Project kick-off: toy quadcopter with video camera

Our range has no flying toy that films. Shops want one for beginners of 14 and up: a small radio-controlled quadcopter with a camera that comes off, ready to fly. We plan 100,000 a year at a factory cost near 14 US dollars, pack and camera included, handset not.

Targets
- Flying mass 80 g with pack and camera.
- At most 220 mm square without propellers, 350 mm square with them turning, and 100 mm high.
- It uses our existing flight pack: 3.7 V, 0.5 Ah, a 25 x 42 x 9 mm pouch (41 to 44 long, swelling to 9.9) of 14 g with a two-pole JST RCY plug. Mean draw in flight 13 W, flight time 0.12 h.
- In place of the camera it must lift a launcher, winch or water pump of up to 20 g and 30 mm high. The owner swaps them without tools.
- Video of 640 x 480 onto a microSD card. The view is set by hand, from level to at least 40 degrees down.
- It pairs with our 2.4 GHz handset, with 50 m range outdoors.
- The pilot must tell nose from tail at a glance, also at dusk.
- It flies indoors and from short lawns, in dry weather. It takes flat landings from 0.2 m again and again, and a fall from 1 m onto a hard floor without breaking.
- A parent can replace a damaged corner with small hand tools and no soldering.
- One simple action cuts all power.

We are a toy factory with our own presses and toolroom. Regular suppliers cover pressings, die castings, turned and ground parts, springs, wire, gears, rubber, foam, formed sheet, composites, printing, textiles, motors and assembled circuit boards.

## Design

**What it must lift**

1. Mass. I add up the groups in grams: motors 15, their holders and covers 18, gears, shafts and bushes 7, rotors 8, arms 3, frame and tray 10, legs 2, main board 6, canopy 3, pack 14, camera 7. That is 93 g, over the 80 g wanted, so I use 93 g for every load. With a 20 g accessory on top I allow 113 g, or 28.3 g a rotor.

**Getting seven minutes from a small pack**

2. Large, slow rotors. At equal thrust, hover power falls as diameter grows. A 145 mm rotor needs about 1.1 W at its shaft in hover. A 60 mm propeller straight on the motor would need 145/60 = 2.4 times that, 2.6 W, and a 7 mm coreless motor gives only 0.75 mN m at 26,800 rpm, or 2.1 W. Going up to the 350 mm limit, with the same gap between discs, allows 164 mm rotors. Torque for a given thrust grows with diameter, so full throttle would rise from 4.0 to 4.5 mN m. That asks for a larger gear besides longer arms and blades, on a craft already over its mass. I keep 145 mm, with shafts 166 mm apart and 21 mm between discs.

3. Brushed motors. Each needs one MOSFET and a diode, where a brushless motor needs a three-phase controller. The cost target decides this.

4. One spur stage of 11 and 64 teeth, module 0.3, with shafts 11.25 mm apart.
   - Hover at 93 g: about 3,800 rpm and 2.7 mN m.
   - Full throttle: 4,600 rpm, 4.0 mN m and about 34 g of lift on a full cell, an estimate to be tested.
   - The motor gives 0.75 x 64/11 = 4.4 mN m, about 4 after friction. At that load it can still turn at 48,000 x (1 - 0.75/1.9) = 29,000 rpm.
   - Tooth force is 4.0/9.6 = 0.42 N. A brass pinion on an acetal gear runs dry.
   - The 2 mm stainless shaft runs in two flanged bronze bushes, 18.2 mm between centres. Lift pulls the gear's hub against the lower flange. End float is 0.3 mm.

**Corners that come off whole**

5. Carbon arms. A one-piece moulded airframe saves joints, but one broken corner scraps it all. An ABS box arm as stiff as a 3 x 3 mm carbon tube with a 2 mm bore would be 8.2 mm square with 1.1 mm walls and weigh 2.8 g, against 0.76 g. The tube is glued 9 mm into the motor holder and held 16 mm deep in the frame by one M1.6 set screw. The motor's leads run inside it. Their 3.4 x 1.3 mm plug passes a 4.4 x 1.6 mm slot in the frame's socket, so the corner leaves complete.

6. The frame is a dish in a deck. Its 1.4 mm floor lies low and its 1.4 mm deck high, and the two carry the arms' bending as flanges.

**Landing on lawns and floors**

7. Splayed carbon struts between the tray and two skids. A 0.2 m drop is 0.093 x 9.81 x 0.2 = 0.18 J. I estimate that the legs take 0.21 J, at 19 N a foot, before the tray yields, so this drop gives 19 x √(0.18/0.21) = 18 N a foot.
   - At the tray's mouth the strut carries 18 x 24.2 = 436 N mm, or 555 MPa in a 2 mm rod, which carbon stands. An ABS leg would have to be 4.6 mm thick and 3.7 times as heavy.
   - Four feet at 18 N are about 80 times the craft's weight. A 12.8 g pod then pulls its arm down with some 9.9 N. I estimate that the frame yields near 10 N.
   - The pods' feet stand 27 mm off the ground. A ring alone would leave gear and pinion open to hair and grass below, between the spokes and toward the motor. So the holder's deck closes the ring above, and a cup with 0.6 mm walls closes it below and at the side, at 0.7 g a pod in all.

**Changing pack and camera by hand**

8. The pack slides in from the rear and drops behind a 0.8 mm lip. One foam pad, squeezed by 27 %, keeps it down; another, by 26 %, keeps it back. A hinged door would add a part and a latch. Pulling the plug cuts everything, so there is no switch, and a shroud gives fingers a hold.

9. The camera's four hooks rise behind lips on a mount and slide 7 mm forward, and a sprung tongue drops behind its tab. Screws would need a tool. Ribs on camera and mount meet if it is offered backward. Later accessories take the same hooks. The mount's lowest rails are 36 mm above the floor.

10. The lens head turns on two trunnions and stops at level and 45 degrees down. A squeezed O-ring holds the angle, which saves a motor.

11. The pump port has a 2 mm pitch and the winch port 1.5 mm, so neither plug fits the other's port. The launcher port has 1.25 mm, as with the camera port's 1.5 mm it would take the camera's four-pole plug too.

**Being seen, and the skin**

12. Front rotors are red and rear ones black, with two white lamps forward and two red ones aft. The canopy is 0.25 mm PET. A 1.1 mm ABS moulding would weigh 3.3 times as much. Keyholes snap over the arms.

**Making**

- Injection moulded, as 100,000 a year pays for steel tools: frame, tray, holders, covers, skid fittings, mount, camera case, lens head and shroud in ABS, rotors in polypropylene, gears in acetal. Most walls are near 1.1 mm with 0.7 degrees of draft. Slides free the frame's arm sockets and the tray's splayed strut sockets. Strut seats are drilled and set-screw holes tapped afterwards.
- Canopy: vacuum formed, trimmed, drilled and slit.
- Pinion: turned, reamed and hobbed. Rotor shaft: cut from wire, knurled, cross-drilled and ground.
- Foam pads: die cut.
- Boards: glass epoxy, placed and reflowed; through-hole headers and leads are soldered afterwards.
- Bought: motors in two hands, bushes, carbon tube and rod, screws, connectors, lamps, O-ring, sensor module and card.

**Assembly**

1. Press gear to shaft and bushes to holder. Fit shaft and motor, which comes with its pinion on. Glue in the cup under the gear.
2. Glue in the arm, thread the leads, slide on the cover and screw it. Latch the leads into their plug.
3. Stick on the foam pads. Screw mount and frame to the tray.
4. Push in the four arms, plug first, in a jig that keeps the shafts upright, and tighten the set screws. Fit rotors by hand of rotation.
5. Glue struts and skid fittings in a jig, then each skid rod from behind.
6. Screw down the board and plug in the motors.
7. Lock the sensor's flex in its socket, close the camera, slide it in and plug it.
8. Plug in the lamps, snap on the canopy, slide in the pack.

For service, lift the canopy, unplug the motor, loosen one set screw and draw the arm out.

**Check against the brief**

- Mass 80 g: missed, about 93 g by adding up. With frame and tray short of strength I see no cheap way to shed 13 g: may it weigh 93 g, plus what the changes below add?
- Size: met, 194 mm square without rotors, 311 mm with them turning, 85 mm high. Taller legs may add 15 mm at most, to be checked.
- Existing pack: met for fit, missed for current; the bay is 25.6 x 45.7 x 10.7 mm. Its RCY plug is rated 3 A, but flight draws 13.7 W / 3.7 V = 3.7 A on average and full throttle over 5 A. The pack fixes the plug, so it runs over its rating; heating is to be tested. Pack and craft need a plug rated for full throttle with an accessory running, which means altering the existing pack.
- 13 W: missed by the sum, the true draw to be tested. 4 x 0.84 A x 3.7 V plus 1.25 W for camera and lamps is 13.7 W at 93 g, and the mass that the changes add raises it. Either rotors and drive must waste less, or the limit must rise: may it draw more, as long as it flies for 0.12 h?
- 0.12 h: to be tested. 1.85 Wh / 13.7 W = 0.135 h at 93 g; with the added mass the draw must stay under 1.85 / 0.12 = 15.4 W.
- 20 g accessory: to be tested, 28.3 g needed a rotor against 34 g on a full cell, before the changes add their mass; the lift left as the cell empties has to be worked out. Height of 30 mm: met, 36 mm free. Swap without tools: met, though the owner must lift the canopy to reach the ports.
- Video and card: provided for, picture to be tested. Tilt: met, level to 45 degrees down.
- Range of 50 m: to be tested, with a 30 mm quarter-wave wire aerial.
- Pairing with the handset and flight indoors: not shown. The controllers' programs, which also record and cut the motors when the radio is lost, aren't in the model yet and must be written and tried first.
- Nose from tail: colours and lamps differ; dusk to be tested.
- Lawns: to be tested. Gear and pinion are enclosed above, below and at the side against hair and grass.
- Landing from 0.2 m: to be tested, with almost no margin in frame and tray: an arm is pulled with some 9.9 N, and the frame yields near 10 N. An accessory likely uses it up: 0.113 x 9.81 x 0.2 = 0.22 J against 0.21 J. Landing again and again so near yield also tires the ABS, so the stronger frame and tray called for below must be sized for fatigue too.
- Fall from 1 m: missed. It brings 0.91 J, or 1.11 J with an accessory, against 0.21 J, and can bend the tray or break a slender pod cage. The legs need more travel, and height to match, as a 30 mm accessory hangs only 6 mm off the floor, and tray, frame and cages a stronger, tougher plastic or thicker sections, to be worked out and drop-tested; this adds mass, but must also give the 0.2 m landing its margin.
- Corner replacement: met, with a 0.7 mm hexagon key, and tweezers to draw the new plug out from under the board.
- One action cuts power: met, by the plug.
- Cost: not costed, so 14 US dollars isn't shown; parts, tools and labour must be priced before release. Brushed motors, moulded parts and a hand-set lens serve it.

To the buyer: the model that follows doesn't yet have the new battery plug or the tougher legs and airframe. Both hold up its release, the plug because someone could be burnt. The plug also needs your consent, as it changes your pack.

design.py (build123d, millimetres) builds the pieces and their assembly, and ends with product, the parts list, where each made piece names the folder of its shop programs. Its other words: bodies: what moves as one, the first standing still; joins: how the copies of a body hold; joints: a tree, each at 0 in the pose drawn; holds_by: the pair that keeps a setting, or hand, or load; flexible: thin and springy; stops: copies that meet at the end of a range; couples: gears, screws, belts and cables; cables: drawn only; order: each copy with the way it comes from, and how far; show: about six seconds of the product at work; yearly: how many are made in a year; spec: the ratings, loads, sizes and flows of such a product; drives: what moves each axis; tools: tool points with their payload; balances: it walks, flies, swims or balances. Part 1 of 3:

FILE: design.py
import functools
import math

from build123d import *


# ---------------------------------------------------------------- general
WALL = 1.1  # mouldings
DRAFT, SHUT_OFF = 0.7, 3  # on walls; where steel shuts on steel
SLIP, GRIP, LEAD_IN = 0.05, 0.1, 0.3  # a push fit's seat is SLIP over size, and its crush ribs are GRIP under
CRUSH_RIB_D, CRUSH_RIB_L = 0.6, 3  # short, so that a hand pushes the fit home
BOND_PLAY = 0.1  # a glued rod's seat is so much over size
DRILL_POINT = 0.3  # of its diameter
CONTACT_GRIP = 0.04
SMALL_SCREW, SMALL_LENGTH, SMALL_PILOT, SMALL_CLEAR, SMALL_HEAD_ROOM = 1.2, 5, 0.95, 1.4, 2.6
LARGE_SCREW, LARGE_LENGTH, LARGE_PILOT, LARGE_CLEAR = 1.4, 4, 1.1, 1.8
SET_SCREW, SET_LENGTH, SET_PILOT = 1.6, 3, 1.25
BOSS_D = 3.4
BOSS_ROOT, SEAT_R = 0.3, 0.25  # radii at a boss's foot, and in a corner that must pass the square boom

# ---------------------------------------------------------------- layout
ROTOR_SPACING = 166
ARM = ROTOR_SPACING / math.sqrt(2)  # centre to rotor shaft
BOOM_Z = 59
DECK_Z = 50.5  # top of the gear ring: z = 0 of all pod pieces, whose x points outward
# name: heading of the arm, heading of the blades, hand (1 turns anticlockwise from above)
CORNERS = {"front left": (-45, 51, 1), "rear left": (45, 142, -1), "rear right": (135, 42, 1), "front right": (-135, 133, -1)}

# ---------------------------------------------------------------- drive
MODULE, PRESSURE_ANGLE, SHIFT = 0.3, 20, 0.3
PINION_TEETH, GEAR_TEETH = 11, 64
PINION_BACKLASH, GEAR_BACKLASH = 0.02, 0.08
MOTOR_X = -MODULE * (PINION_TEETH + GEAR_TEETH) / 2
CORELESS_MOTOR_D = 7  # can diameter
CORELESS_MOTOR_L = 20  # can length, without the front bearing's nose
CORELESS_MOTOR_SHAFT = 1.0  # shaft diameter
CORELESS_MOTOR_E = 5  # shaft length from the front face
CORELESS_MOTOR_NOSE = 2.5  # diameter of the front bearing's nose
PINION_L, PINION_BORE = 3.5, CORELESS_MOTOR_SHAFT - 0.01
GEAR_FACE, GEAR_WEB, GEAR_RIM_D, GEAR_Z = 1.8, 0.8, 16.4, -4.2
GEAR_HUB_D, GEAR_HUB_UP, GEAR_HUB_DOWN = 4, 0.45, 2
GEAR_HOLES, GEAR_HOLE_D, GEAR_HOLE_CIRCLE = 6, 3.4, 10.6
BUSH_BORE, BUSH_D, BUSH_L, BUSH_FLANGE_D, BUSH_FLANGE = 2, 4, 3, 5, 0.5
SHAFT_D, SHAFT_L, KNURL_D, KNURL_L = BUSH_BORE - 0.04, 35.5, BUSH_BORE, 4
SHAFT_Z = GEAR_Z - GEAR_HUB_DOWN
CROSS_HOLE_D, CROSS_Z = 1.25, 26.5

# ---------------------------------------------------------------- rotor (z = 0 at the foot of the hub)
HUB_D, HUB_H, HUB_BORE_L, HUB_VENT_D, HUB_SEAT = 5.4, 15, 12.6, 1, 2.5
BLADE_EDGE = 0.6
# radius, leading edge, trailing edge, height of each, camber, thickness
BLADE_ROOT = [(0, 5.2, -5.2, 13.5, 13.5, 0.8, 1.4), (4, 5.7, -5.7, 14.1, 12.4, 0.8, 1.4), (9, 5.8, -8.8, 14.3, 10.5, 0.9, 1.3), (15, 5.7, -13.5, 14.3, 8.5, 1.1, 1.2)]
BLADE = [BLADE_ROOT[-1], (42, 4.9, -10, 14.3, 10.8, 0.8, 1.1), (70, 4.1, -6.2, 14.4, 12.7, 0.4, 1)]
BLADE_TIP = [BLADE[-1], (71.3, 3.6, -5.9, 14.4, 12.8, 0.4, 1), (72.1, 2.7, -5.4, 14.4, 13, 0.3, 0.9), (72.5, 1.4, -4.6, 14.3, 13.2, 0.2, 0.8)]

# ---------------------------------------------------------------- motor holder
DECK, SPOKE, SPOKE_H, SPOKE_ROOT, SPOKE_RISE = 1.2, 1.5, 1.8, 2.8, 1.4
CAGE_R, CAGE_H, RING_H, CAGE_POST = 12.6, 23.2, 4.5, 3
FOOT_R, FOOT_X, FOOT_H, FOOT_HEEL = 12.6, 1.9, 1.6, 2
CAGE_SWEEP = [(4.6, -CAGE_H), (2.2, -15.5), (-0.6, -9.2), (-4.5, -5.4), (-10, -3.4), (-17, -2.4)]  # inboard edge of the legs, and of the ring, which overlaps the gear cover's rim
CAGE_WINDOW, CAGE_WINDOW_R = [(2.6, -RING_H), (7.6, -21), (17, -21), (17, -RING_H)], 2
GEAR_COVER_T, GEAR_COVER_GAP = 0.6, 0.4  # its wall, and the room between its floor and the rotor shaft
SLEEVE_R, PINION_WAY = 4.6, 4.5
TOWER_R, TOWER_H, TOWER_RIB, TOWER_CORE, COLLAR_R = 3.3, 19.5, 1.2, 2.7, 3.6
TOWER_WINDOW_Z = (2.4, 16.3)
COLLAR_SIDE = [(-17, 13.2), (-7.2, 13.6), (-3.8, 16.3), (5, 16.3), (5, TOWER_H), (-3.8, TOWER_H), (-9, 16.3), (-17, 15.8)]
MOTOR_WINDOW, MOTOR_POST = [(-13.8, 1.5), (-5, 1.5), (-5, 14), (-13.8, 13.6)], 2.2
GUSSET = [(2.5, 8), (4.8, 3), (10.5, -0.3)]
ROTOR_Z = TOWER_H + 0.05  # the shaft floats 0.3 in all, which is set as the gear is pressed on
BOOM, BOOM_BORE, BOOM_L = 3, 2, 84
BOOM_SLIP = 0.15  # takes a tube of up to 3.1
BOOM_UP = BOOM_Z - DECK_Z
BOOM_END, SOCKET_END = -23, -32
SOCKET = BOOM + 2 * WALL
ARM_KNEE, ARM_TOP = (-29.5, -25.5), 13.8
SPINE_XS = (-17, -18.5)  # the arm runs down the back of the sleeve
WIRE_WAY = [(BOOM_END - 0.1, 7.6), (-20.5, 7.6), (-17.3, 9.6), (-17.3, 12), (-21, 12), (BOOM_END - 0.1, 10.2)]  # a window on one side, from which the leads run straight into the boom

# ---------------------------------------------------------------- pod cover
COVER_TIP, COVER_KNEE, COVER_END = -38, -26.5, -14.6
COVER_NOSE, COVER_HALF, COVER_H, COVER_EDGE = 3, 4.6, 15, 0.5
COVER_CORNER, COVER_ROOT = 0.7, 0.5  # radii inside it, along its corners and round its closed ends
STUB_X, STUB_D, STUB_H, STUB_SEAT = -24, 4.8, 3, 0.6
BULGE_START, BULGE_OUT, BULGE_Z = -25.5, 7.2, 8.4
HOOD_HALF = 3.9
HOOD_STEPS, HOOD_STEP_L, HOOD_STEP_H = (-12.6, -9.2), 3, 0.5
HOOD_SIDE = [(-24, COVER_H - 0.5), (-18.8, 25.6), (-7.2, 23.2), (-7.2, 20.9), (-13.6, 20.5), (COVER_END - 0.3, 19), (COVER_END - 0.3, COVER_H - 0.5)]
HOOD_RECESS, HOOD_LIP_END = 1.2, -13.7

# ---------------------------------------------------------------- centre frame (z = 0 on the booms' axis)
RING_D, RING_WALL, RING_DOWN = 53, 1.2, 3
FRAME_ROOT, FRAME_CORNER, RING_BLEND, RIB_BLEND = 0.6, 0.8, 2, 8  # radii under the deck, of upright corners, and where ring and ribs meet the sockets
BOOM_START = ARM + BOOM_END - BOOM_L
SOCKET_W, PLUG_WAY_W, PLUG_WAY_H, PLUG_WAY_R = 6.4, 4.4, 1.6, 0.5  # the motor's plug passes through the socket, so an arm comes out whole
HUB_HALF, HUB_R, HUB_WALL, DECK_HALF, RIB_X = 10.6, 2, 1.4, 14.5, 13.5  # the hub's floor and the deck round it are the flanges that carry the booms' moments
PAD_X, PAD_YS, PAD_D, PAD_RECESS = 16, (-5, 4), 6, 1.5
POSTS = [(side * at, way * at) for way, at in ((-1, 16.5), (1, 15.5)) for side in (1, -1)]  # the board fits one way only
UNDER_BOSS_R, UNDER_BOSS_H, UNDER_BOSS_ASIDE = 23.3, 3, 1  # its set screw bears under the boom's side wall, not on the thin flat

# ---------------------------------------------------------------- boards and plugs
BOARD, BOARD_T, BOARD_R, BOARD_Z = 40, 0.8, 3, 65
PLUG_W, PLUG_H, PLUG_NOSE, PLUG_BACK, PLUG_SKIN, HEADER_L = 4.25, 3.4, 3, 1.5, 0.45, 5.5  # Molex PicoBlade, two poles, for the lamps
MOTOR_HEADER_W, MOTOR_HEADER_L, MOTOR_HEADER_H, MOTOR_PITCH = 4.2, 4.5, 1.55, 1.2  # Molex Pico-EZmate, two poles, 3 A
MOTOR_PLUG_W, MOTOR_PLUG_L, MOTOR_PLUG_H = 3.4, 3.9, 1.3
MOTOR_HEADER_X, MOTOR_HEADER_Y = 19.5, 10  # where the leads leave it
MOTOR_HEADERS = {name: (math.copysign(MOTOR_HEADER_X, 90 - abs(heading)), math.copysign(MOTOR_HEADER_Y, heading), 0 if abs(heading) < 90 else 180) for name, (heading, _, _) in CORNERS.items()}
LAMP_HEADERS = {"front": (0, -BOARD / 2, -90), "rear": (0, BOARD / 2, 90)}  # mouth and heading
PORT_PITCH, PORT_W, PORT_H = 1.5, 3.5, 4.5  # JST ZH
LAUNCHER_PITCH = 1.25  # Molex PicoBlade, so that the camera's plug doesn't fit the launcher's port
PORTS = {"camera": (16, 0, 90, 4), "launcher": (-16, 0, 90, 4), "winch": (8, -17, 0, 2)}  # place, heading, poles
PUMP_PORT, PUMP_PITCH, PUMP_PORT_L, PUMP_PORT_W, PUMP_PORT_H, PUMP_NOSE = (-7.5, -16.7, 180), 2, 5.9, 4.5, 6, 4.5  # JST PH, so that the plugs of pump and winch don't fit each other's port
SUPPLY_PADS = [(-10.3, 17.5), (-5.5, 17.5)]  # plus, minus
AERIAL_PAD, AERIAL_L, AERIAL_D, AERIAL_BEND, AERIAL_HEADING = (10.5, 18), 30, 0.8, 2.5, 105

# ---------------------------------------------------------------- battery and tray (z = 0 under the floor)
CELL_W, CELL_L, CELL_T = 25, 42, 9  # pouch 902540
BAY_FRONT, BAY_L, BAY_H = -20.7, 45.7, 10.7  # takes a cell of 41 to 44, swollen to 9.9
BAY_REAR = BAY_FRONT + BAY_L
CELL_Y = BAY_REAR - CELL_L / 2
TRAY_WALL, TRAY_FRONT, TRAY_END = WALL, -23, 23
TRAY_HALF, TRAY_H = CELL_W / 2 + 0.5 + TRAY_WALL, TRAY_WALL + BAY_H
TRAY_Z = BOOM_Z - SOCKET / 2 - TRAY_H
TRAY_SIDE = [(-22.5, 0), (20.5, 0), (20.5, 2), (16.5, TRAY_H), (-18, TRAY_H), (-22.5, 8)]  # it leaves the cell's rear corners to finger and thumb
TRAY_STOP_H, TRAY_WINDOW = 7.6, (-12, 12)
BEAM_Y, BEAM_W, BEAM_H, BEAM_FLANK = 18.7, 8, 2, 15  # a bar under the floor joins each pair of strut sockets
LIP_W, LIP_L, LIP_H = 12, 2.2, 0.8  # the cell drops in behind it, and is lifted over it
FOAM_W, FOAM_L, FOAM_H, FOAM_RAMP, FOAM_Y = 12, 12, 7.5, 3, 11.5  # keeps the cell down, squeezed by 27 %
NOSE_PAD_W, NOSE_PAD_H, NOSE_PAD_T = 20, 6, 5  # keeps the cell against the lip, squeezed by 26 %
JST_W, JST_T, JST_L, JST_NOSE = 6.4, 3.8, 13, 7  # JST RCY
SHROUD_W, SHROUD_T, SHROUD_L, SHROUD_GRIP = 10, 7.4, 7, 3
JST_AT = (-17, 44, 42)  # mouth of the hanging socket

# ---------------------------------------------------------------- landing gear
SKID_X, SKID_Y, SKID_R, SKID_ROD = 41, 30.5, 1.8, 1.5
SPLAY, RAKE = 34, 13
STRUT_D, STRUT_L, STRUT_START = 2, 48.5, 2
CUP_D, CUP_L = 4, 8
SLEEVE_L, TOE_FLAT, TOE_R, TOE_ANGLE, TOE_BALL, ROD_STOP = 7.5, 7, 16, 30, 1.95, 1.5
STRUT_MOUTH, STRUT_SOCKET_D, STRUT_SOCKET_L, STRUT_SOCKET_FLARE = 41, 4.1, 17, 3
GLUE_WELL = 0.5  # beyond the strut's upper end, for spare glue and the play of its sawn length
STRUT_SEAT_L = STRUT_START + STRUT_L - STRUT_MOUTH + GLUE_WELL  # blind, so that no strut can reach the cell
STRUT_BORE, ROD_BORE = STRUT_D + BOND_PLAY, SKID_ROD + BOND_PLAY
SKID_ROD_L = 2 * SKID_Y + SLEEVE_L - ROD_STOP

# ---------------------------------------------------------------- camera (z = 0 on the seam of the case)
CAMERA_Z = 31.5
CASE_HALF, CASE_FRONT, CASE_REAR, CASE_UP, CASE_DOWN, CASE_R = 10.5, -28.5, 21, 4.5, 3.5, 1.5
CHEEK_W, CHEEK_OUT = 2.2, 0.9
PIVOT_Y, TILT, TILT_RANGE = -25, 10, 45
HEAD_R, HEAD_W, SNOUT_D, SNOUT_L, TRUNNION_D, TRUNNION_L, APERTURE = 4.6, 10.4, 8.2, 6.5, 2.6, 2.5, 2.4
STOP_LUG, STOP_LUG_W, STOP_LUG_T = 3.3, 1, 1.4  # ends the tilt both ways
O_RING_BORE, O_RING_CORD, O_RING_SQUEEZE, TRUNNION_PLAY = 2.5, 1, 0.2, 0.2  # the O-ring on one trunnion that keeps the tilt
MODULE_SIDE, MODULE_L, MODULE_FRONT = 6, 4.5, 4.6  # VGA sensor module
BAY_HALF, BAY_END = HEAD_W / 2 + 0.2, PIVOT_Y + HEAD_R + 0.5
CASE_SCREWS = [(8.1, -21.3), (-8.1, -21.3), (-8.4, CASE_REAR + 1.4)]
CASE_BOSS_D, CASE_SEAT = 4.4, 2.1
LATCH_Y, LATCH_W, LATCH_BARB = 17.8, 2.2, 0.35
LATCH_EYE = 2.2  # from the seam to the loop's bar, which so drops in behind the barb before the seam shuts
VENT_X, VENT_YS, VENT_D = -6, (-4, -7.5, -11, -14.5), 1.5
CAMERA_BOARD_W, CAMERA_BOARD_FRONT, CAMERA_BOARD_REAR, CAMERA_BOARD_T = 18.6, -18.5, 19.7, 0.8
LEDGE_YS, LEDGE = (-14.5, 1.5), 0.9
CARD_W, CARD_L, CARD_T, CARD_Y = 11, 15, 0.8, 9.6  # microSD
NAIL_ROOM, CARD_GUIDES = 3, (-4.75, 3)  # height of the card's slot, and the ramps that lead the card down into its socket
CARD_SOCKET_W, CARD_SOCKET_L, CARD_SOCKET_H, CARD_SOCKET_X = 12, 11.4, 1.45, 1
FLEX_SOCKET_W, FLEX_SOCKET_L, FLEX_SOCKET_H, FLEX_MOUTH, FLEX_Z = 15.1, 5.6, 2, -9, 1.2  # Hirose FH12-24S
FLEX_W, TAIL_W, TAIL_T, TAIL_IN, TAIL_OUT = 6, 12.5, 0.3, 3, 3  # the sensor's flex, and its stiffened tail of 24 ways at 0.5
TAIL_NECK = FLEX_MOUTH - TAIL_OUT - (TAIL_W - FLEX_W) / 2
LEAD_PADS = [(x, 18.1) for x in (-5.5, -3.9, -2.3, -0.7)]
LEAD_SILL, LEAD_PINCH = 0.8, 0.2  # the halves of the case grip the lead
TONGUE_W, TONGUE_L, TONGUE_GAP, BARB_RAMP, BARB_L, CAMERA_CATCH = 11, 13.5, 1.1, 1.6, 3, 1.1  # the tray's rear bar stops the tongue
KEY_XS, KEY_YS, KEY_H = (4.1, 5.3), (-12, 5), 3  # ribs on camera and mount, which meet if the camera is offered backward
HOOK_X, HOOK_YS, HOOK_L, HOOK_TOE, HOOK_GAP = 6.7, (-10, 8), 5, 1.5, WALL + 0.2
TAB_W, TAB_H = 9, 3.2
MOUNT_Z, MOUNT_T, MOUNT_HALF, MOUNT_FRONT, MOUNT_SHOULDER, MOUNT_REAR = 40, WALL, 11, -21, -14, 20
MOUNT_SCREW_YS, BAYONET = (-17, 5), 7

# ---------------------------------------------------------------- canopy (z = 0 on its rim)
RIM_Z, RIM_RISE, SKIN, SKIRT = 54.7, 1.1, 0.25, 3  # the rim rises toward the tail
# y, centre, half width, height, fullness
FUSELAGE = [(-54, 0, 2, 5.5, 2), (-52, 0, 7, 9.5, 2), (-46, 0, 15, 14, 2), (-38, 0, 22, 18, 2), (-26, 0, 28, 22, 1.9), (-8, 0, 31, 24.8, 1.9), (10, 0, 31, 25.3, 1.9),
            (28, 0, 27.5, 23.5, 1.9), (46, 0, 19.5, 18, 1.9), (62, 0, 11.5, 11.8, 1.9), (76, 0, 5, 6.2, 1.8), (93, 0, 1.2, 1.4, 1.8)]
NACELLE = [(-45, 12, 10.5, 14, 2.5), (-37, 13, 11.8, 16.8, 2.6), (-22, 14.5, 13.6, 20.8, 2.7), (0, 15.5, 13.6, 22.8, 2.8), (20, 14.5, 12.5, 21.5, 2.8), (39, 12, 11, 17, 2.8)]
COCKPIT = [(-51, 0, 3, 10, 2.6), (-49, 0, 6.5, 14.4, 2.9), (-45, 0, 8.7, 18.2, 3.2), (-35, 0, 11, 22.6, 3.3), (-23, 0, 12, 25.5, 3.2), (-10, 0, 12, 26.9, 2.8), (2, 0, 9.5, 26.4, 2.6), (14, 0, 6, 23.4, 2.6)]
GLAZING = [(-48, 0, 2.5, 13.5, 3), (-46.5, 0, 4.8, 18, 3.2), (-43, 0, 6.6, 21.6, 3.4), (-35, 0, 7.8, 24.9, 3.5), (-23, 0, 8, 27.3, 3.5), (-14, 0, 7.2, 27.6, 3.4), (-5, 0, 5, 25, 3)]
# end face of a nacelle: the lamp's place on it, the way it looks, its lean back and its turn outward; then the inner wall and the floor of its scoop
INTAKE = ((17.6, -38, 9.3), -1, 14, 12, 12.6, 4.2)
NOZZLE = ((18.3, 34.5, 12), 1, 14, 0, 14.3, 8)
SCOOP_R, SCOOP_DRAFT = 4, 8
KEYHOLE_D, KEYHOLE_SLIT = 4.3, 2
LED_D, LED_FLANGE_D, LED_FLANGE, LED_H, LED_LEADS, LED_PITCH = 3, 3.8, 1, 5.2, 4, 2.54

LAMP_WIRE, MOTOR_WIRE, CAMERA_WIRE, SUPPLY_WIRE, FLEX_T = 0.6, 0.7, 0.9, 1.4, 0.15

LOW = (Align.CENTER, Align.CENTER, Align.MIN)
HIGH = (Align.CENTER, Align.CENTER, Align.MAX)
UP, DOWN, FLIP = (0, 0, 1), (0, 0, -1), Rot(180, 0, 0)


# ================================================================ tools of the trade
def lean(length, angle=DRAFT):
    return abs(length) * math.tan(math.radians(angle))


def block(xs, ys, zs):
    low, high = zip(*map(sorted, (xs, ys, zs)))
    return Solid.make_box(*(b - a for a, b in zip(low, high)), Plane(low))


def peg(d, start, way, length, draft=DRAFT):
    """A round boss or core pin, d across at its start and narrowing along its way."""
    plane = Plane(start, z_dir=way)
    return Solid.make_cone(d / 2, d / 2 - lean(length, draft), length, plane) if draft else Solid.make_cylinder(d / 2, length, plane)


def bore(d, mouth, way, depth, chamfer=LEAD_IN):
    """A plain seat with a lead-in at its mouth."""
    return peg(d, mouth, way, depth, 0).fuse(peg(d + 2 * chamfer, mouth, way, chamfer, 45))


def strut_seat(mouth, way, depth):
    """A drilled seat, with room for glue and the drill's point beyond the strut's end."""
    depth += BOND_PLAY
    point = Solid.make_cone(STRUT_BORE / 2, 0, DRILL_POINT * STRUT_BORE, Plane(Vector(mouth) + Vector(way) * depth, z_dir=way))
    return bore(STRUT_BORE, mouth, way, depth).fuse(point)


def crush_rib(x, y, depth):
    """A rib at the floor of a seat along +z, with a ramp toward the mouth."""
    start = max(depth - CRUSH_RIB_L, 2 * LEAD_IN)
    return peg(CRUSH_RIB_D, (x, y, start), UP, depth + 1 - start, 0).fuse(peg(CRUSH_RIB_D, (x, y, start), DOWN, LEAD_IN, 25))


def ribbed(d, mouth, way, depth):
    """A round seat that grips on four crush ribs."""
    ribs = [Rot(0, 0, 90 * k) * crush_rib((d - GRIP + CRUSH_RIB_D) / 2, 0, depth) for k in range(4)]
    return Plane(mouth, z_dir=way).location * bore(d + SLIP, (0, 0, 0), UP, depth).cut(*ribs)


def box_seat(width, height, depth, radius=0):
    """A four-sided seat along +z, with a lead-in at its mouth."""
    mouth, throat = (outline([(a * (width / 2 + more), b * (height / 2 + more), LEAD_IN - more) for a, b in ((1, 1), (-1, 1), (-1, -1), (1, -1))], radius and radius + more) for more in (LEAD_IN, 0))
    return Solid.make_loft([mouth.outer_wire(), throat.outer_wire()], ruled=True).fuse(Solid.extrude(throat, (0, 0, depth - LEAD_IN)))


def ribbed_box(width, height, mouth, way, depth, slip=SLIP, radius=0):
    """A four-sided seat that grips on two crush ribs a side."""
    x, y, sunk = (width + slip) / 2, (height + slip) / 2, (CRUSH_RIB_D - GRIP - slip) / 2
    ribs = [crush_rib(*at, depth) for a in (1, -1) for b in (1, -1) for at in ((a * (x + sunk), b * y / 2), (a * x / 2, b * (y + sunk)))]
    return Plane(mouth, z_dir=way).location * box_seat(2 * x, 2 * y, depth, radius).cut(*ribs)


def rooted_boss(foot, way, length):
    """A screw's boss, with a radius round its foot."""
    r = BOSS_D / 2
    section = side_view([(0, -BOSS_ROOT), (r + 1.5 * BOSS_ROOT, -BOSS_ROOT), (r + 1.5 * BOSS_ROOT, 0), (r, 0), (r - lean(length), length), (0, length)])
    section = section.fillet_2d(BOSS_ROOT, section.vertices().sort_by_distance((r, 0, 0))[:1])
    return Plane(foot, z_dir=way).location * Solid.revolve(section, 360, Axis.Z)


def pocket(plan, mouth, floor, radius=0):
    """The cutter of a drafted pocket between two heights, with a radius round its floor."""
    opening = Plane((0, 0, mouth), z_dir=(0, 0, floor - mouth))
    cutter = Solid.extrude(Pos(0, 0, mouth) * plan, (0, 0, floor - mouth))
    cutter = cutter.draft(cutter.faces().sort_by(Axis.Z)[1:-1], opening, DRAFT)
    return cutter.fillet(radius, cutter.edges().group_by(Axis(opening.origin, opening.z_dir))[-1]) if radius else cutter


def pad(xs, ys, root, tip, draft=DRAFT):
    """An upright rib or window, of the given size at its root and narrowing to its tip."""
    way = Vector(0, 0, tip - root)
    plane = Plane((sum(xs) / 2, sum(ys) / 2, root), x_dir=(1, 0, 0), z_dir=way)
    return drawn(Face.make_rect(abs(xs[1] - xs[0]), abs(ys[1] - ys[0]), plane), way, draft)


def outline(points, radius=0):
    """A flat polygon through points in space, with its corners rounded."""
    face = Face(Wire.make_polygon(points))
    return face.fillet_2d(radius, face.vertices()) if radius else face


def faceted(*rings):
    """A solid with flat sides through rings of corners."""
    sides = [outline([a[k - 1], a[k], b[k], b[k - 1]]) for a, b in zip(rings, rings[1:]) for k in range(len(a))]
    return Solid(Shell([outline(rings[0]), *sides, outline(rings[-1])])).fix()


def drawn(face, way, draft=DRAFT):
    """A face extruded along a vector, narrowing by the draft; the corners of a polygon stay sharp."""
    way = Vector(way)
    if not draft:
        return Solid.extrude(face, way)
    if any(edge.geom_type != GeomType.LINE for edge in face.edges()):
        return Solid.extrude_taper(face if face.normal_at().dot(way) > 0 else -face, way, draft)
    ring = [edge @ 0 for edge in face.outer_wire().order_edges()]
    normal = sum((a.cross(b) for a, b in zip(ring, ring[1:] + ring[:1])), Vector()).normalized()
    inward = [normal.cross(b - a).normalized() for a, b in zip(ring[-1:] + ring, ring + ring[:1])]
    return faceted(ring, [p + way + (a + b) * (lean(way.length, draft) / (1 + a.dot(b))) for p, a, b in zip(ring, inward, inward[1:])])


def side_windows(points, outer, inner, radius=0):
    """The cutters of a pair of windows that open toward +y and -y."""
    return [drawn(outline([(x, side * outer, z) for x, z in points], radius), (0, side * (inner - outer), 0)) for side in (1, -1)]


def two_ways(face, reach):
    """A side view on y = 0, extruded to both sides with draft."""
    return drawn(face, (0, reach, 0)).fuse(drawn(face, (0, -reach, 0)))


def side_view(points, radius=0, y=0):
    return outline([(x, y, z) for x, z in points], radius)


def tunnel(*rows, radius=0, bevel=0):
    """Straight runs along x through rectangles (x, y0, y1, z0, z1), whose corners may be rounded or bevelled."""
    rings = [[Vector(x, y0, z0), Vector(x, y1, z0), Vector(x, y1, z1), Vector(x, y0, z1)] for x, y0, y1, z0, z1 in rows]
    if bevel:
        rings = [[corner + (ring[(k + step) % 4] - corner).normalized() * bevel for k, corner in enumerate(ring) for step in (-1, 1)] for ring in rings]
    return Solid.make_loft([outline(ring, radius).outer_wire() for ring in rings], ruled=True) if radius else faceted(*rings)


def teardrop(big, small, z):
    """The plan of a circle round the rotor shaft, drawn out to a smaller one round the motor."""
    turn = math.acos((big - small) / MOTOR_X)
    at = lambda x, r, a: Vector(x + r * math.cos(a), r * math.sin(a), z)
    a, b, c, d = at(0, big, -turn), at(0, big, turn), at(MOTOR_X, small, turn), at(MOTOR_X, small, -turn)
    return Face(Wire([Edge.make_three_point_arc(a, at(0, big, 0), b), Edge.make_line(b, c), Edge.make_three_point_arc(c, at(MOTOR_X, small, math.pi), d), Edge.make_line(d, a)]))


def gear_outline(teeth, shift, backlash):
    """Involute spur teeth, the first one on +x."""
    alpha, pitch = math.radians(PRESSURE_ANGLE), MODULE * teeth / 2
    base, tip, root = pitch * math.cos(alpha), pitch + MODULE * (1 + shift), pitch - MODULE * (1.25 - shift)
    involute = lambda a: math.tan(a) - a
    half = lambda r: (MODULE * (math.pi / 2 + 2 * shift * math.tan(alpha)) - backlash) / (2 * pitch) + involute(alpha) - involute(math.acos(min(base / r, 1)))
    at = lambda r, a: Vector(r * math.cos(a), r * math.sin(a))
    start, step, edges = max(base, root), 2 * math.pi / teeth, []
    radii = [start + (tip - start) * f for f in (0, 0.15, 0.4, 0.7, 1)]
    for a in (k * step for k in range(teeth)):
        for side in (-1, 1):
            edges.append(Edge.make_spline([at(r, a + side * half(r)) for r in radii]))
            if start > root:
                edges.append(Edge.make_line(at(root, a + side * half(root)), at(start, a + side * half(start))))
        edges.append(Edge.make_three_point_arc(at(tip, a - half(tip)), at(tip, a), at(tip, a + half(tip))))
        edges.append(Edge.make_three_point_arc(at(root, a + half(root)), at(root, a + step / 2), at(root, a + step - half(root))))
    return Face(Wire(edges))


# ================================================================ pod
def cage_body(inset=0):
    flare = lean(CAGE_H + 1) - inset
    return drawn(teardrop(CAGE_R + flare, SLEEVE_R + 0.3 + flare, -CAGE_H - 1), (0, 0, CAGE_H + 2))


def cage_side():
    with BuildSketch(Plane.XZ) as side:
        with BuildLine():
            Spline(*CAGE_SWEEP)
            Polyline(CAGE_SWEEP[-1], (CAGE_SWEEP[-1][0], 0), (2 * CAGE_R, 0), (2 * CAGE_R, -CAGE_H), CAGE_SWEEP[0])
        make_face()
        fillet(side.vertices().group_by(Axis.Y)[0].sort_by(Axis.X)[0], FOOT_HEEL)
    return side.sketch


def motor_bore():
    throat = COLLAR_SIDE[-1][1] - 0.8
    return ribbed(CORELESS_MOTOR_D, (MOTOR_X, 0, TOWER_H), DOWN, TOWER_H) + peg(CORELESS_MOTOR_D + SLIP, (MOTOR_X, 0, throat), UP, TOWER_H - throat, -8)


def boom_seat(mouth, depth):
    """The square socket for a boom that comes in along x. Its ribs only centre the boom: glue holds it in the pod, a set screw in the frame."""
    return ribbed_box(BOOM, BOOM, (mouth, 0, 0), (math.copysign(1, depth), 0, 0), abs(depth), BOOM_SLIP, SEAT_R)


def wire_way():
    return drawn(side_view(WIRE_WAY, y=-SOCKET / 2 - 0.1), (0, SOCKET / 2 + 0.1 + BOOM_BORE / 2, 0))


def side_spoke(side):
    """It takes a knock on the cage into the foot of the tower, and so grows toward it."""
    ends = (BUSH_FLANGE_D / 2 + 0.2, SPOKE_ROOT, SPOKE_RISE), (CAGE_R - WALL / 2, SPOKE, -0.25)
    return faceted(*([(-w / 2, side * y, -SPOKE_H), (w / 2, side * y, -SPOKE_H), (w / 2, side * y, top), (-w / 2, side * y, top)] for y, w, top in ends))


def make_motor_holder():
    with BuildPart() as holder:
        # gear guard, legs and foot
        add(cage_body())
        with BuildSketch(Plane.YZ.offset(FOOT_X)) as foot:
            with Locations((0, -CAGE_H)):
                Rectangle(FOOT_R, FOOT_H, align=(Align.MIN, Align.MIN))
            fillet(foot.vertices().group_by(Axis.X)[-1], FOOT_H * 0.4)
        revolve(axis=Axis((FOOT_X, 0, 0), DOWN), revolution_arc=180)
        add(cage_body(WALL), mode=Mode.SUBTRACT)
        extrude(teardrop(TOWER_R - 0.1, SLEEVE_R - 0.2, -DECK), amount=DECK + 0.5, dir=UP)
        lid = GEAR_COVER_T + lean(CAGE_R)  # closes the ring between the spokes
        extrude(teardrop(CAGE_R - 0.4, SLEEVE_R - 0.1, -lid), amount=lid + 0.5, dir=UP)
        with BuildSketch(Plane.XY.offset(-SPOKE_H)):
            Rectangle(CAGE_R - WALL / 2, SPOKE, align=(Align.MIN, Align.CENTER))
            Circle(BUSH_FLANGE_D / 2 + 0.2, mode=Mode.SUBTRACT)
        extrude(amount=SPOKE_H + 0.5)
        extrude(cage_side(), amount=2 * CAGE_R, both=True, mode=Mode.INTERSECT)
        add(above_deck(), mode=Mode.SUBTRACT)
        for window in side_windows(CAGE_WINDOW, CAGE_R + 1, CAGE_POST / 2, CAGE_WINDOW_R):
            at_post = min(window.faces(), key=lambda face: abs(face.center().Y))
            add(window.fillet(CAGE_WINDOW_R - 0.5, at_post.edges()), mode=Mode.SUBTRACT)
        add([side_spoke(side) for side in (1, -1)])

        # motor sleeve, shaft tower and the collar that ties them
        with BuildPart():
            add(peg(2 * SLEEVE_R, (MOTOR_X, 0, -DECK / 2), UP, COLLAR_SIDE[1][1] + 2.5, 0))
            add(peg(2 * TOWER_R, (0, 0, -DECK / 2), UP, TOWER_WINDOW_Z[1] + 1.5, 0))
            for way in (1, -1):
                xs = way * TOWER_RIB / 2, way * (TOWER_R + 0.5)
                add(side_windows([(xs[0], TOWER_WINDOW_Z[0]), (xs[1], TOWER_WINDOW_Z[0]), (xs[1], TOWER_WINDOW_Z[1] + 2), (xs[0], TOWER_WINDOW_Z[1] + 2)], TOWER_R + 0.1, TOWER_RIB / 2), mode=Mode.SUBTRACT)
            add(side_windows(MOTOR_WINDOW, SLEEVE_R + 0.1, MOTOR_POST / 2, 0.6), mode=Mode.SUBTRACT)
            add(drawn(teardrop(COLLAR_R, SLEEVE_R + 0.1, 0), (0, 0, TOWER_H + 1), 0) & two_ways(side_view(COLLAR_SIDE), SLEEVE_R + 1))
        with BuildSketch(Plane.XZ):
            with BuildLine():
                ThreePointArc(*GUSSET)
                Polyline(GUSSET[-1], (GUSSET[0][0], GUSSET[-1][1]), GUSSET[0])
            make_face()
        extrude(amount=SPOKE / 2, both=True)

        # boom socket on its web, with the boss for the cover's screw
        root = MOTOR_X - SLEEVE_R + 0.9
        low, high, floor = BOOM_UP - SOCKET / 2 - BOOM_SLIP, BOOM_UP + SOCKET / 2 + BOOM_SLIP, WALL
        add(two_ways(side_view([(SOCKET_END, low), (SPINE_XS[1], low), (SPINE_XS[0], floor + 0.1), (root, floor + 0.1), (root, ARM_TOP), (ARM_KNEE[1], ARM_TOP), (ARM_KNEE[0], high), (SOCKET_END, high)]), SOCKET / 2))
        add(two_ways(side_view([(STUB_X, floor), (root, floor), (root, low + 0.5), (STUB_X, low + 0.5)]), WALL / 2))
        add(peg(BOSS_D, (STUB_X, 0, floor), UP, low - floor + 0.3, 0))
        add(wire_way(), mode=Mode.SUBTRACT)
        add(Pos(0, 0, BOOM_UP) * boom_seat(SOCKET_END, BOOM_END - SOCKET_END), mode=Mode.SUBTRACT)
        add(holder_top_pins() + holder_bottom_pins(), mode=Mode.SUBTRACT)
    return holder.part


def above_deck():
    """All that lies over the deck, which falls to both sides by the draft."""
    reach = 2 * CAGE_R
    return drawn(outline([(-reach, y, z) for y, z in ((0, 0), (reach, -lean(reach)), (reach, 5), (-reach, 5), (-reach, -lean(reach)))]), (2 * reach, 0, 0), 0)


def holder_top_pins():
    """The motor's seat, the upper bush's seat and the shaft's way."""
    flange_z, core = TOWER_H - BUSH_FLANGE, TOWER_CORE / 2
    return [motor_bore(), peg(BUSH_FLANGE_D + 0.3, (0, 0, TOWER_H), DOWN, BUSH_FLANGE, 0), ribbed(BUSH_D, (0, 0, flange_z), DOWN, flange_z - TOWER_WINDOW_Z[1] + 0.2),
            pad((-core, core), (-core, core), TOWER_WINDOW_Z[1], 0, 0.55)]


def holder_bottom_pins():
    """The pinion's way, the lower bush's seat and the pilot hole for the cover's screw."""
    return [peg(PINION_WAY, (MOTOR_X, 0, -DECK - 1), UP, DECK + 1, 0), ribbed(BUSH_D, (0, 0, -DECK), UP, BUSH_L - BUSH_FLANGE + 0.1),
            peg(SMALL_PILOT, (STUB_X, 0, 0), UP, SMALL_LENGTH, 0)]


def wedge(inset=0, past=0, **corners):
    """The cover's outer body, or with an inset the room inside it."""
    flare, end = lean(COVER_END + past - COVER_KNEE), COVER_END + past
    nose = COVER_NOSE - inset * 0.85
    return tunnel((COVER_TIP + inset, -nose, nose, BOOM_UP - nose - inset * 0.15, BOOM_UP + nose + inset * 0.05),
                  (COVER_KNEE + inset * 0.2, inset - COVER_HALF, COVER_HALF - inset, inset, COVER_H - inset),
                  (end, inset - COVER_HALF - flare, COVER_HALF - inset + flare, inset - flare, COVER_H - inset + flare), **corners)


def bulge(inset=0, past=0, **corners):
    """The pocket on one side through which the motor's leads reach the boom."""
    flare = lean(COVER_END + past - BULGE_START)
    return tunnel((BULGE_START + inset, inset - BULGE_OUT + lean(COVER_END - BULGE_START) / 2, -2, BULGE_Z + inset, COVER_H - inset - 0.1),
                  (COVER_END + past, inset - BULGE_OUT - flare / 2, -2, BULGE_Z + inset - flare, COVER_H - inset - 0.1 + flare), **corners)


def round_ended(room):
    """A room that opens toward +x, with a radius round its closed end."""
    return room.fillet(COVER_ROOT, room.faces().sort_by(Axis.X)[0].edges())


def hood_slab(half, opens):
    """A slab as wide as the hood, or as the gap between its fins, that widens toward +x (opens = 1) or -x (-1)."""
    start, end = HOOD_SIDE[0][0] - 2, HOOD_SIDE[2][0] + 10
    a, b = half - opens * lean(start - HOOD_SIDE[1][0]), half + opens * lean(end - HOOD_SIDE[1][0])
    return tunnel((start, -a, a, COVER_H - 2, 2 * COVER_H), (end, -b, b, COVER_H - 2, 2 * COVER_H))


def behind_web(back):
    """All that lies outboard of a plane set back from the hood's slanted edge, above the cover."""
    (x0, z0), (x1, z1) = HOOD_SIDE[:2]
    (x0, z0), (x2, z2) = ((x0 + (x1 - x0) * f, z0 + (z1 - z0) * f) for f in (-0.2, 2))
    return drawn(side_view([(x0 + back, z0), (x2 + back, z2), (10, z2), (10, z0)], y=-COVER_H), (0, 2 * COVER_H, 0), 0)


def hood_rooms():
    """The hollows between the hood's fins: under, over and beyond the lip that keeps the motor down. The lip is."""
    lip_z = CORELESS_MOTOR_L + 0.2
    between = (hood_slab(HOOD_HALF - WALL, 1) & behind_web(HOOD_RECESS + WALL + 0.15)).solid()
    rooms = [between.split(Plane((HOOD_LIP_END, 0, z), z_dir=(-lean(1), 0, way))) for z, way in ((lip_z, -1), (lip_z + WALL, 1))]
    beside_lip = lambda room: [edge for edge in room.edges() if abs(edge.center().Z - lip_z) < 2 * WALL and abs((edge % 0).X) > 0.5]
    return [*(round_ended(room.fillet(COVER_CORNER, beside_lip(room))) for room in rooms), between.split(Plane.YZ.offset(HOOD_LIP_END))]


def hood_side():
    with BuildSketch(Plane.XZ) as side:
        Polygon(*HOOD_SIDE[::-1], align=None)
        fillet(side.vertices().sort_by(Axis.Y)[-2:], 1.2)
        (x0, z0), (x1, z1) = HOOD_SIDE[1:3]
        ridge = lambda x, over: (x, z0 + (z1 - z0) * (x - x0) / (x1 - x0) + over)
        for x in HOOD_STEPS:
            Polygon(ridge(x - HOOD_STEP_L, 0), ridge(x, -HOOD_STEP_H), ridge(x, HOOD_STEP_H), align=None)
    return side.sketch


def make_pod_cover():
    with BuildPart() as cover:
        with BuildPart():
            extrude(hood_side(), amount=COVER_HALF, both=True)
            add(hood_slab(HOOD_HALF, 1), mode=Mode.INTERSECT)
            add(hood_recess(), mode=Mode.SUBTRACT)
        add([wedge(bevel=COVER_EDGE), bulge(), peg(STUB_D, (STUB_X, 0, 0.5), DOWN, STUB_H + 0.5)])
        add(hood_rooms(), mode=Mode.SUBTRACT)
        add([round_ended(room(WALL, 1, radius=COVER_CORNER)) for room in (wedge, bulge)], mode=Mode.SUBTRACT)
        add([sleeve_room(), cover_nose_hole(), *cover_screw_pin()], mode=Mode.SUBTRACT)
    return cover.part


def hood_recess():
    return hood_slab(HOOD_HALF - WALL - 0.1, -1) - behind_web(HOOD_RECESS)


def sleeve_room():
    return peg(2 * SLEEVE_R + 0.9, (MOTOR_X, 0, -1), UP, COLLAR_SIDE[-1][1] + 1.5, 0)


def cover_nose_hole():
    half = BOOM / 2 + 0.1
    return drawn(outline([(COVER_TIP, a * half, BOOM_UP + b * half) for a, b in ((1, 1), (-1, 1), (-1, -1), (1, -1))], SEAT_R), (2 * WALL, 0, 0), 0)


def cover_screw_pin():
    return [peg(SMALL_HEAD_ROOM, (STUB_X, 0, -STUB_H), UP, STUB_H - STUB_SEAT, 0), peg(SMALL_CLEAR, (STUB_X, 0, -STUB_H), UP, STUB_H + WALL + 0.2, 0)]


def make_gear_cover():
    """A cup that closes the gear ring from below. Its rim meets the spokes."""
    floor, reach, inset = SHAFT_Z - GEAR_COVER_GAP, 2 * CAGE_R, WALL + GEAR_COVER_T
    room = [teardrop(CAGE_R - inset + lean(z - floor), SLEEVE_R + 0.3 - inset + lean(z - floor), z).outer_wire() for z in (floor, 0)]
    with BuildPart() as cup:
        add(cage_body(WALL + BOND_PLAY / 2) & block((-reach, reach), (-reach, reach), (floor - GEAR_COVER_T, -SPOKE_H)))
        add(Solid.make_loft(room, ruled=True), mode=Mode.SUBTRACT)
    return cup.part


def make_spur_gear():
    with BuildPart() as gear:
        extrude(gear_outline(GEAR_TEETH, -SHIFT, GEAR_BACKLASH), amount=GEAR_FACE, dir=UP)
        recess = (GEAR_FACE - GEAR_WEB) / 2
        add([peg(GEAR_RIM_D, (0, 0, 0), UP, recess, 10), peg(GEAR_RIM_D, (0, 0, GEAR_FACE), DOWN, recess, 10)], mode=Mode.SUBTRACT)
        with Locations((0, 0, -GEAR_HUB_DOWN)):
            Cylinder(GEAR_HUB_D / 2, GEAR_HUB_DOWN + GEAR_FACE + GEAR_HUB_UP, align=LOW)
        with PolarLocations(GEAR_HOLE_CIRCLE / 2, GEAR_HOLES):
            Hole(GEAR_HOLE_D / 2)
        add(bore(KNURL_D - GRIP, (0, 0, GEAR_FACE + GEAR_HUB_UP), DOWN, GEAR_HUB_DOWN + GEAR_FACE + GEAR_HUB_UP), mode=Mode.SUBTRACT)
    return gear.part


def make_pinion():
    with BuildPart() as pinion:
        extrude(gear_outline(PINION_TEETH, SHIFT, PINION_BACKLASH), amount=PINION_L, dir=UP)
        add(bore(PINION_BORE, (0, 0, PINION_L), DOWN, PINION_L), mode=Mode.SUBTRACT)
    return pinion.part


def make_rotor_shaft():
    with BuildPart() as shaft:
        Cylinder(SHAFT_D / 2, SHAFT_L, align=LOW)
        Cylinder(KNURL_D / 2, KNURL_L, align=LOW)  # the knurl, drawn plain
        rims = shaft.edges().filter_by(GeomType.CIRCLE).sort_by(Axis.Z)
        chamfer([rims[0], rims[-1]], LEAD_IN)
        with Locations(Location((0, 0, CROSS_Z - SHAFT_Z), (90, 0, 0))):
            Cylinder(CROSS_HOLE_D / 2, 2 * SHAFT_D, mode=Mode.SUBTRACT)
    return shaft.part


def make_bush():
    with BuildPart() as bush:
        Cylinder(BUSH_FLANGE_D / 2, BUSH_FLANGE, align=LOW)
        Cylinder(BUSH_D / 2, BUSH_L - BUSH_FLANGE, align=HIGH)
        chamfer(bush.edges().group_by(Axis.Z)[0], 0.2)
        Hole(BUSH_BORE / 2)
    return bush.part


def make_coreless_motor_can():
    with BuildPart() as can:
        with Locations((0, 0, -CORELESS_MOTOR_L / 2)):
            Cylinder(CORELESS_MOTOR_D / 2, CORELESS_MOTOR_L)
        fillet(can.edges().group_by(Axis.Z)[-1], 0.4)  # drawn can: rounded at the front, rolled over the plastic cap at the rear
        with Locations((0, 0, 0.2)):
            Cylinder(CORELESS_MOTOR_NOSE / 2, 0.6)
        with Locations((0, 0, -CORELESS_MOTOR_L)):
            Cylinder(CORELESS_MOTOR_D / 2 - 0.5, 0.8, mode=Mode.SUBTRACT)  # the rear cap lies 0.4 inside the rim
        with PolarLocations(CORELESS_MOTOR_D * 0.3, 3, 90):
            Hole(0.35, 0.6)  # vent dimples
        with Locations((0, 0, 0.5)):
            Hole(CORELESS_MOTOR_SHAFT / 2 + 0.03, CORELESS_MOTOR_L - 1.5)
    return can.part


def make_coreless_motor_shaft():
    with BuildPart() as shaft:
        with Locations((0, 0, CORELESS_MOTOR_E)):
            Cylinder(CORELESS_MOTOR_SHAFT / 2, CORELESS_MOTOR_E + CORELESS_MOTOR_L - 3, align=(Align.CENTER, Align.CENTER, Align.MAX))
        chamfer(shaft.edges().group_by(Axis.Z)[-1], 0.1)
    return shaft.part


# ================================================================ rotors
CHORD_STEPS = (0, 0.06, 0.18, 0.35, 0.55, 0.78, 1)
CHORD_FULLNESS = (0, 0.55, 0.92, 1, 0.9, 0.6, 0)


def camber_line(row, skin=0):
    """Points from the leading to the trailing edge: on the mean line, the upper (1) or the lower (-1) skin."""
    r, lead, trail, lead_z, trail_z, camber, thick = row
    return [Vector(r, lead + (trail - lead) * f, lead_z + (trail_z - lead_z) * f + 4 * camber * f * (1 - f) + skin * (BLADE_EDGE + (thick - BLADE_EDGE) * full) / 2) for f, full in zip(CHORD_STEPS, CHORD_FULLNESS)]


def aerofoil(row):
    upper, lower = camber_line(row, 1), camber_line(row, -1)
    curve = lambda points: Edge.make_spline(points, parameters=list(CHORD_STEPS))
    return Wire([curve(upper), Edge.make_line(upper[-1], lower[-1]), curve(lower), Edge.make_line(lower[0], upper[0])])


def blade_runs():
    """The rows of a tip, of a blade and of the root that joins both blades: three runs that meet at the creases."""
    opposite = lambda rows: [(-r, -trail, -lead, trail_z, lead_z, camber, thick) for r, lead, trail, lead_z, trail_z, camber, thick in rows[::-1]]
    return [BLADE_TIP, BLADE, opposite(BLADE_ROOT[1:]) + BLADE_ROOT]


def rotor_screw_pin():
    z = CROSS_Z - ROTOR_Z
    return [peg(SMALL_PILOT, (0, -HUB_D, z), (0, 1, 0), 2 * HUB_D, 0), peg(SMALL_HEAD_ROOM, (0, -HUB_SEAT, z), (0, -1, 0), HUB_D, 0)]


def make_rotor_a():
    """Turns anticlockwise, seen from above."""
    with BuildPart() as rotor:
        tip, blade, root = (Solid.make_loft([aerofoil(row) for row in rows]) for rows in blade_runs())
        add(root)
        with PolarLocations(0, 2):
            add([blade, tip])
        neck = BLADE_ROOT[0][3] + 0.4
        add(peg(HUB_D + 2 * lean(neck), (0, 0, neck), DOWN, neck))
        add([bore(BUSH_BORE, (0, 0, 0), UP, HUB_BORE_L), peg(HUB_VENT_D, (0, 0, 0), UP, HUB_H + 1, 0), *rotor_screw_pin()], mode=Mode.SUBTRACT)
    return rotor.part


def make_rotor_b():
    """Turns clockwise."""
    with BuildPart() as rotor:
        add(mirror(make_rotor_a(), Plane.YZ, mode=Mode.PRIVATE))
    return rotor.part


# ================================================================ centre
def make_boom():
    with BuildPart() as boom:
        with BuildSketch(Plane.YZ):
            Rectangle(BOOM, BOOM)
            Circle(BOOM_BORE / 2, mode=Mode.SUBTRACT)
        extrude(amount=BOOM_L)
    return boom.part


def sector(near, far, inner, outer):
    """The plan of the room between two sockets, from x = near out to far or to the ring, with the radii of its inner and outer corners."""
    aside = SOCKET_W / math.sqrt(2)
    with BuildSketch() as plan:
        Polygon((near, aside - near), (far, aside - far), (far, far - aside), (near, near - aside), align=None)
        Circle(RING_D / 2 - RING_WALL, mode=Mode.INTERSECT)
        fillet([plan.vertices().group_by(Axis.Y)[k][0] for k in (0, -1)], outer)
        fillet(plan.vertices().group_by(Axis.X)[0], inner)
    return plan.face()

def hub_room():
    """The dish's inside, with its corners cut off by the ends of the sockets."""
    far = HUB_HALF - HUB_WALL
    near = (BOOM_START - HUB_WALL - 0.05) * math.sqrt(2) - far
    corners = [Vector(far, side * near).rotate(Axis.Z, 90 * k) for k in range(4) for side in (-1, 1)]
    return pocket(outline(corners, HUB_R), SOCKET / 2, HUB_WALL - SOCKET / 2, FRAME_ROOT)


def frame_pockets():
    """The hollows under the deck: between hub and ribs, and before and behind the hub."""
    side, end = (pocket(sector(HUB_HALF, far, RING_BLEND, outer), -RING_DOWN, SOCKET / 2 - HUB_WALL, FRAME_ROOT) for far, outer in ((RIB_X - RING_WALL / 2, FRAME_CORNER), (RING_D, RING_BLEND)))
    return [Rot(0, 0, 90 * k) * cutter for k, cutter in enumerate((side, end, side, end))]


def deck_windows():
    """One in front, and one each side of the bridge that carries the battery's pad."""
    with BuildSketch() as windows:
        with PolarLocations(0, 2, 90):
            add(sector(HUB_HALF, RING_D, RING_BLEND, RING_BLEND))
        offset(amount=-FRAME_ROOT / 3)
        Rectangle(RING_D, 2 * DECK_HALF, mode=Mode.SUBTRACT)
        Rectangle(FOAM_W + 2 * WALL, RING_D, align=(Align.CENTER, Align.MIN), mode=Mode.SUBTRACT)
        fillet([corner for corner in windows.vertices() if abs(abs(corner.Y) - DECK_HALF) < 0.01 or abs(abs(corner.X) - FOAM_W / 2 - WALL) < 0.01], FRAME_CORNER)
    return [pocket(plan, SOCKET / 2, 0) for plan in windows.faces()]


def side_openings():
    """The cutters of both windows between rib and ring: from below round the pads for the tray's screws, and from above down onto them."""
    plan, pads = sector(RIB_X + RING_WALL / 2, RING_D, RIB_BLEND, RING_BLEND), [Vector(PAD_X, y) for y in PAD_YS]
    with BuildSketch() as below:
        add(plan)
        with Locations(*pads):
            Circle(PAD_D / 2, mode=Mode.SUBTRACT)
        fillet([corner for corner in below.vertices() for at in pads if corner.X < PAD_X and abs(corner.distance_to(at) - PAD_D / 2) < 0.01], FRAME_CORNER)
    return [[cutter, cutter.mirror(Plane.YZ)] for cutter in (pocket(below.face(), -RING_DOWN, FRAME_ROOT), pocket(plan, SOCKET / 2, 0, BOSS_ROOT))]


def frame_boom_pin():
    """The boom's seat, and the way for the motor's plug, which widens at its mouth and runs on into the hub."""
    mouth = RING_D / 2
    way = Plane((mouth, 0, 0), x_dir=(0, 1, 0), z_dir=(-1, 0, 0)).location * box_seat(PLUG_WAY_W, PLUG_WAY_H, mouth - BOOM_START + HUB_WALL + 0.3, PLUG_WAY_R)
    return [boom_seat(mouth, BOOM_START - mouth), way]


def set_screws():
    """Where each boom's set screw stands, in plan."""
    x, y = ((UNDER_BOSS_R + way * UNDER_BOSS_ASIDE) / math.sqrt(2) for way in (1, -1))
    return [(math.copysign(x, 90 - abs(arm)), math.copysign(y, arm)) for arm, _, _ in CORNERS.values()]


def set_screw_holes(d, draft):
    return [peg(d, (x, y, -SOCKET / 2 - UNDER_BOSS_H), UP, UNDER_BOSS_H + WALL + 0.2, draft) for x, y in set_screws()]


def make_centre_frame():
    with BuildPart() as frame:
        # a disc with the ring's rim under it, relieved over the cell's way in
        half, outer, inner = SOCKET / 2, RING_D / 2, RING_D / 2 - RING_WALL - 0.1
        with BuildSketch(Plane.XZ):
            Polygon((0, -half), (inner - FRAME_ROOT, -half), (inner, -RING_DOWN), (outer - lean(RING_DOWN), -RING_DOWN), (outer, 0), (outer - lean(half), half), (0, half), align=None)
        revolve(axis=Axis.Z)
        add(pad((-TRAY_HALF, TRAY_HALF), (RIB_X, RING_D), -RING_DOWN, -half, 30), mode=Mode.SUBTRACT)

        # what the hollows leave is the ring, four sockets, two ribs and the hub: a dish in a deck
        add([hub_room(), *frame_pockets(), *deck_windows()], mode=Mode.SUBTRACT)
        for cutters in side_openings():
            add(cutters, mode=Mode.SUBTRACT)

        # seats for the tray's posts, bosses for the set screws, posts for the board and seats for the booms
        for x, y in tray_screws():
            add([bore(BOSS_D + 0.35, (x, y, -half), UP, PAD_RECESS), peg(LARGE_CLEAR, (x, y, -half), UP, half, 0)], mode=Mode.SUBTRACT)
        add([rooted_boss((x, y, -half), DOWN, UNDER_BOSS_H) for x, y in set_screws()])
        for x, y in POSTS:
            add(rooted_boss((x, y, half), UP, BOARD_Z - BOOM_Z - half))
            add(peg(LARGE_PILOT, (x, y, BOARD_Z - BOOM_Z), DOWN, LARGE_LENGTH - BOARD_T + 0.6, 0), mode=Mode.SUBTRACT)
        with PolarLocations(0, 4, 45):
            add(frame_boom_pin(), mode=Mode.SUBTRACT)
        add(set_screw_holes(SET_SCREW, 0), mode=Mode.SUBTRACT)
    return frame.part


def tray_screws():
    return [(side * PAD_X, y) for side in (1, -1) for y in PAD_YS]


def pad_seat():
    return WALL + PAD_RECESS - SOCKET / 2


def skid_plane(side, end):
    """Where a strut meets a skid: x toward the skid's nearer end, z in the plane of the struts."""
    return Plane((side * SKID_X, end * SKID_Y, SKID_R), x_dir=(0, end, 0), z_dir=(-side * math.sin(math.radians(SPLAY)), 0, math.cos(math.radians(SPLAY))))


def strut_place(side, end, along):
    return skid_plane(side, end).location * Rot(0, -RAKE, 0) * Pos(0, 0, along)


LEGS = [(side, end) for end in (-1, 1) for side in (1, -1)]


def end_view(points, x=0):
    return outline([(x, y, z) for y, z in points])


def make_battery_tray():
    with BuildPart() as tray:
        # floor, which runs out to the lip behind the cell
        with BuildSketch():
            tail = BAY_REAR + LIP_L
            Polygon((-TRAY_HALF, TRAY_FRONT), (TRAY_HALF, TRAY_FRONT), (TRAY_HALF, TRAY_END), (LIP_W / 2, tail), (-LIP_W / 2, tail), (-TRAY_HALF, TRAY_END), align=None)
            with Locations((0, sum(TRAY_WINDOW) / 2)):
                RectangleRounded(CELL_W - 7, TRAY_WINDOW[1] - TRAY_WINDOW[0], 2, mode=Mode.SUBTRACT)
            with Locations((0, MOUNT_SCREW_YS[1])):
                Rectangle(CELL_W, 2 * BOSS_D)
        extrude(amount=TRAY_WALL)
        lip = [(BAY_REAR, TRAY_WALL), (tail, TRAY_WALL), (BAY_REAR + 0.6, TRAY_WALL + LIP_H), (BAY_REAR, TRAY_WALL + LIP_H)]
        add(drawn(end_view(lip, -LIP_W / 2), (LIP_W, 0, 0), 0))

        # side walls, front stop and the posts for the frame's screws
        for side in (1, -1):
            xs = side * (TRAY_HALF - TRAY_WALL - 0.2), side * TRAY_HALF
            add(pad(xs, (TRAY_FRONT, TRAY_END), TRAY_WALL, TRAY_H, 0.55) & drawn(end_view(TRAY_SIDE, -2 * TRAY_HALF), (4 * TRAY_HALF, 0, 0), 0))
        add(pad((0.6 - TRAY_HALF, TRAY_HALF - 0.6), (BAY_FRONT - TRAY_WALL - 0.15, BAY_FRONT), TRAY_WALL, TRAY_STOP_H))
        for x, y in tray_screws():
            top = TRAY_H + PAD_RECESS
            add(peg(BOSS_D + 2 * lean(top), (x, y, 0), UP, top))
            add(pad((math.copysign(TRAY_HALF - 0.5, x), x), (y - 0.6, y + 0.6), 0, TRAY_H - 1))
            add([peg(LARGE_PILOT, (x, y, top), DOWN, LARGE_LENGTH, 0), peg(BOSS_D - 2, (x, y, 0), UP, top - LARGE_LENGTH - WALL)], mode=Mode.SUBTRACT)

        # bars and strut sockets
        add([pad((0.6 - TRAY_HALF, TRAY_HALF - 0.6), (end * BEAM_Y - BEAM_W / 2, end * BEAM_Y + BEAM_W / 2), 0, -BEAM_H, BEAM_FLANK) for end in (1, -1)])
        for leg in LEGS:
            mouth = Pos(0, 0, -TRAY_Z) * strut_place(*leg, STRUT_MOUTH)
            add(mouth * peg(STRUT_SOCKET_D, (0, 0, 0), UP, STRUT_SOCKET_L, -STRUT_SOCKET_FLARE) & block((-SKID_X, SKID_X), (-SKID_Y, SKID_Y), (-TRAY_Z, TRAY_WALL)))
            add(mouth * strut_seat((0, 0, 0), UP, STRUT_SEAT_L), mode=Mode.SUBTRACT)

        # bosses for the camera's mount
        for y in MOUNT_SCREW_YS:
            drop = TRAY_Z - MOUNT_Z - MOUNT_T
            add(peg(BOSS_D + 2 * lean(drop), (0, y, 0), DOWN, drop))
            add(peg(LARGE_PILOT, (0, y, -drop), UP, drop, 0), mode=Mode.SUBTRACT)
    return tray.part


def make_battery_pad():
    """Cut from sheet as thick as the pad is wide; x runs rearward, y down, and the ramp meets the cell as it comes in."""
    with BuildPart() as foam:
        with BuildSketch() as side:
            Rectangle(FOAM_L, FOAM_H, align=(Align.MIN, Align.MIN))
            chamfer(side.vertices().group_by(Axis.X)[-1].sort_by(Axis.Y)[-1], FOAM_RAMP)
        extrude(amount=FOAM_W)
    return foam.part


def make_nose_pad():
    with BuildPart() as foam:
        Box(NOSE_PAD_W, NOSE_PAD_H, NOSE_PAD_T, align=LOW)
    return foam.part
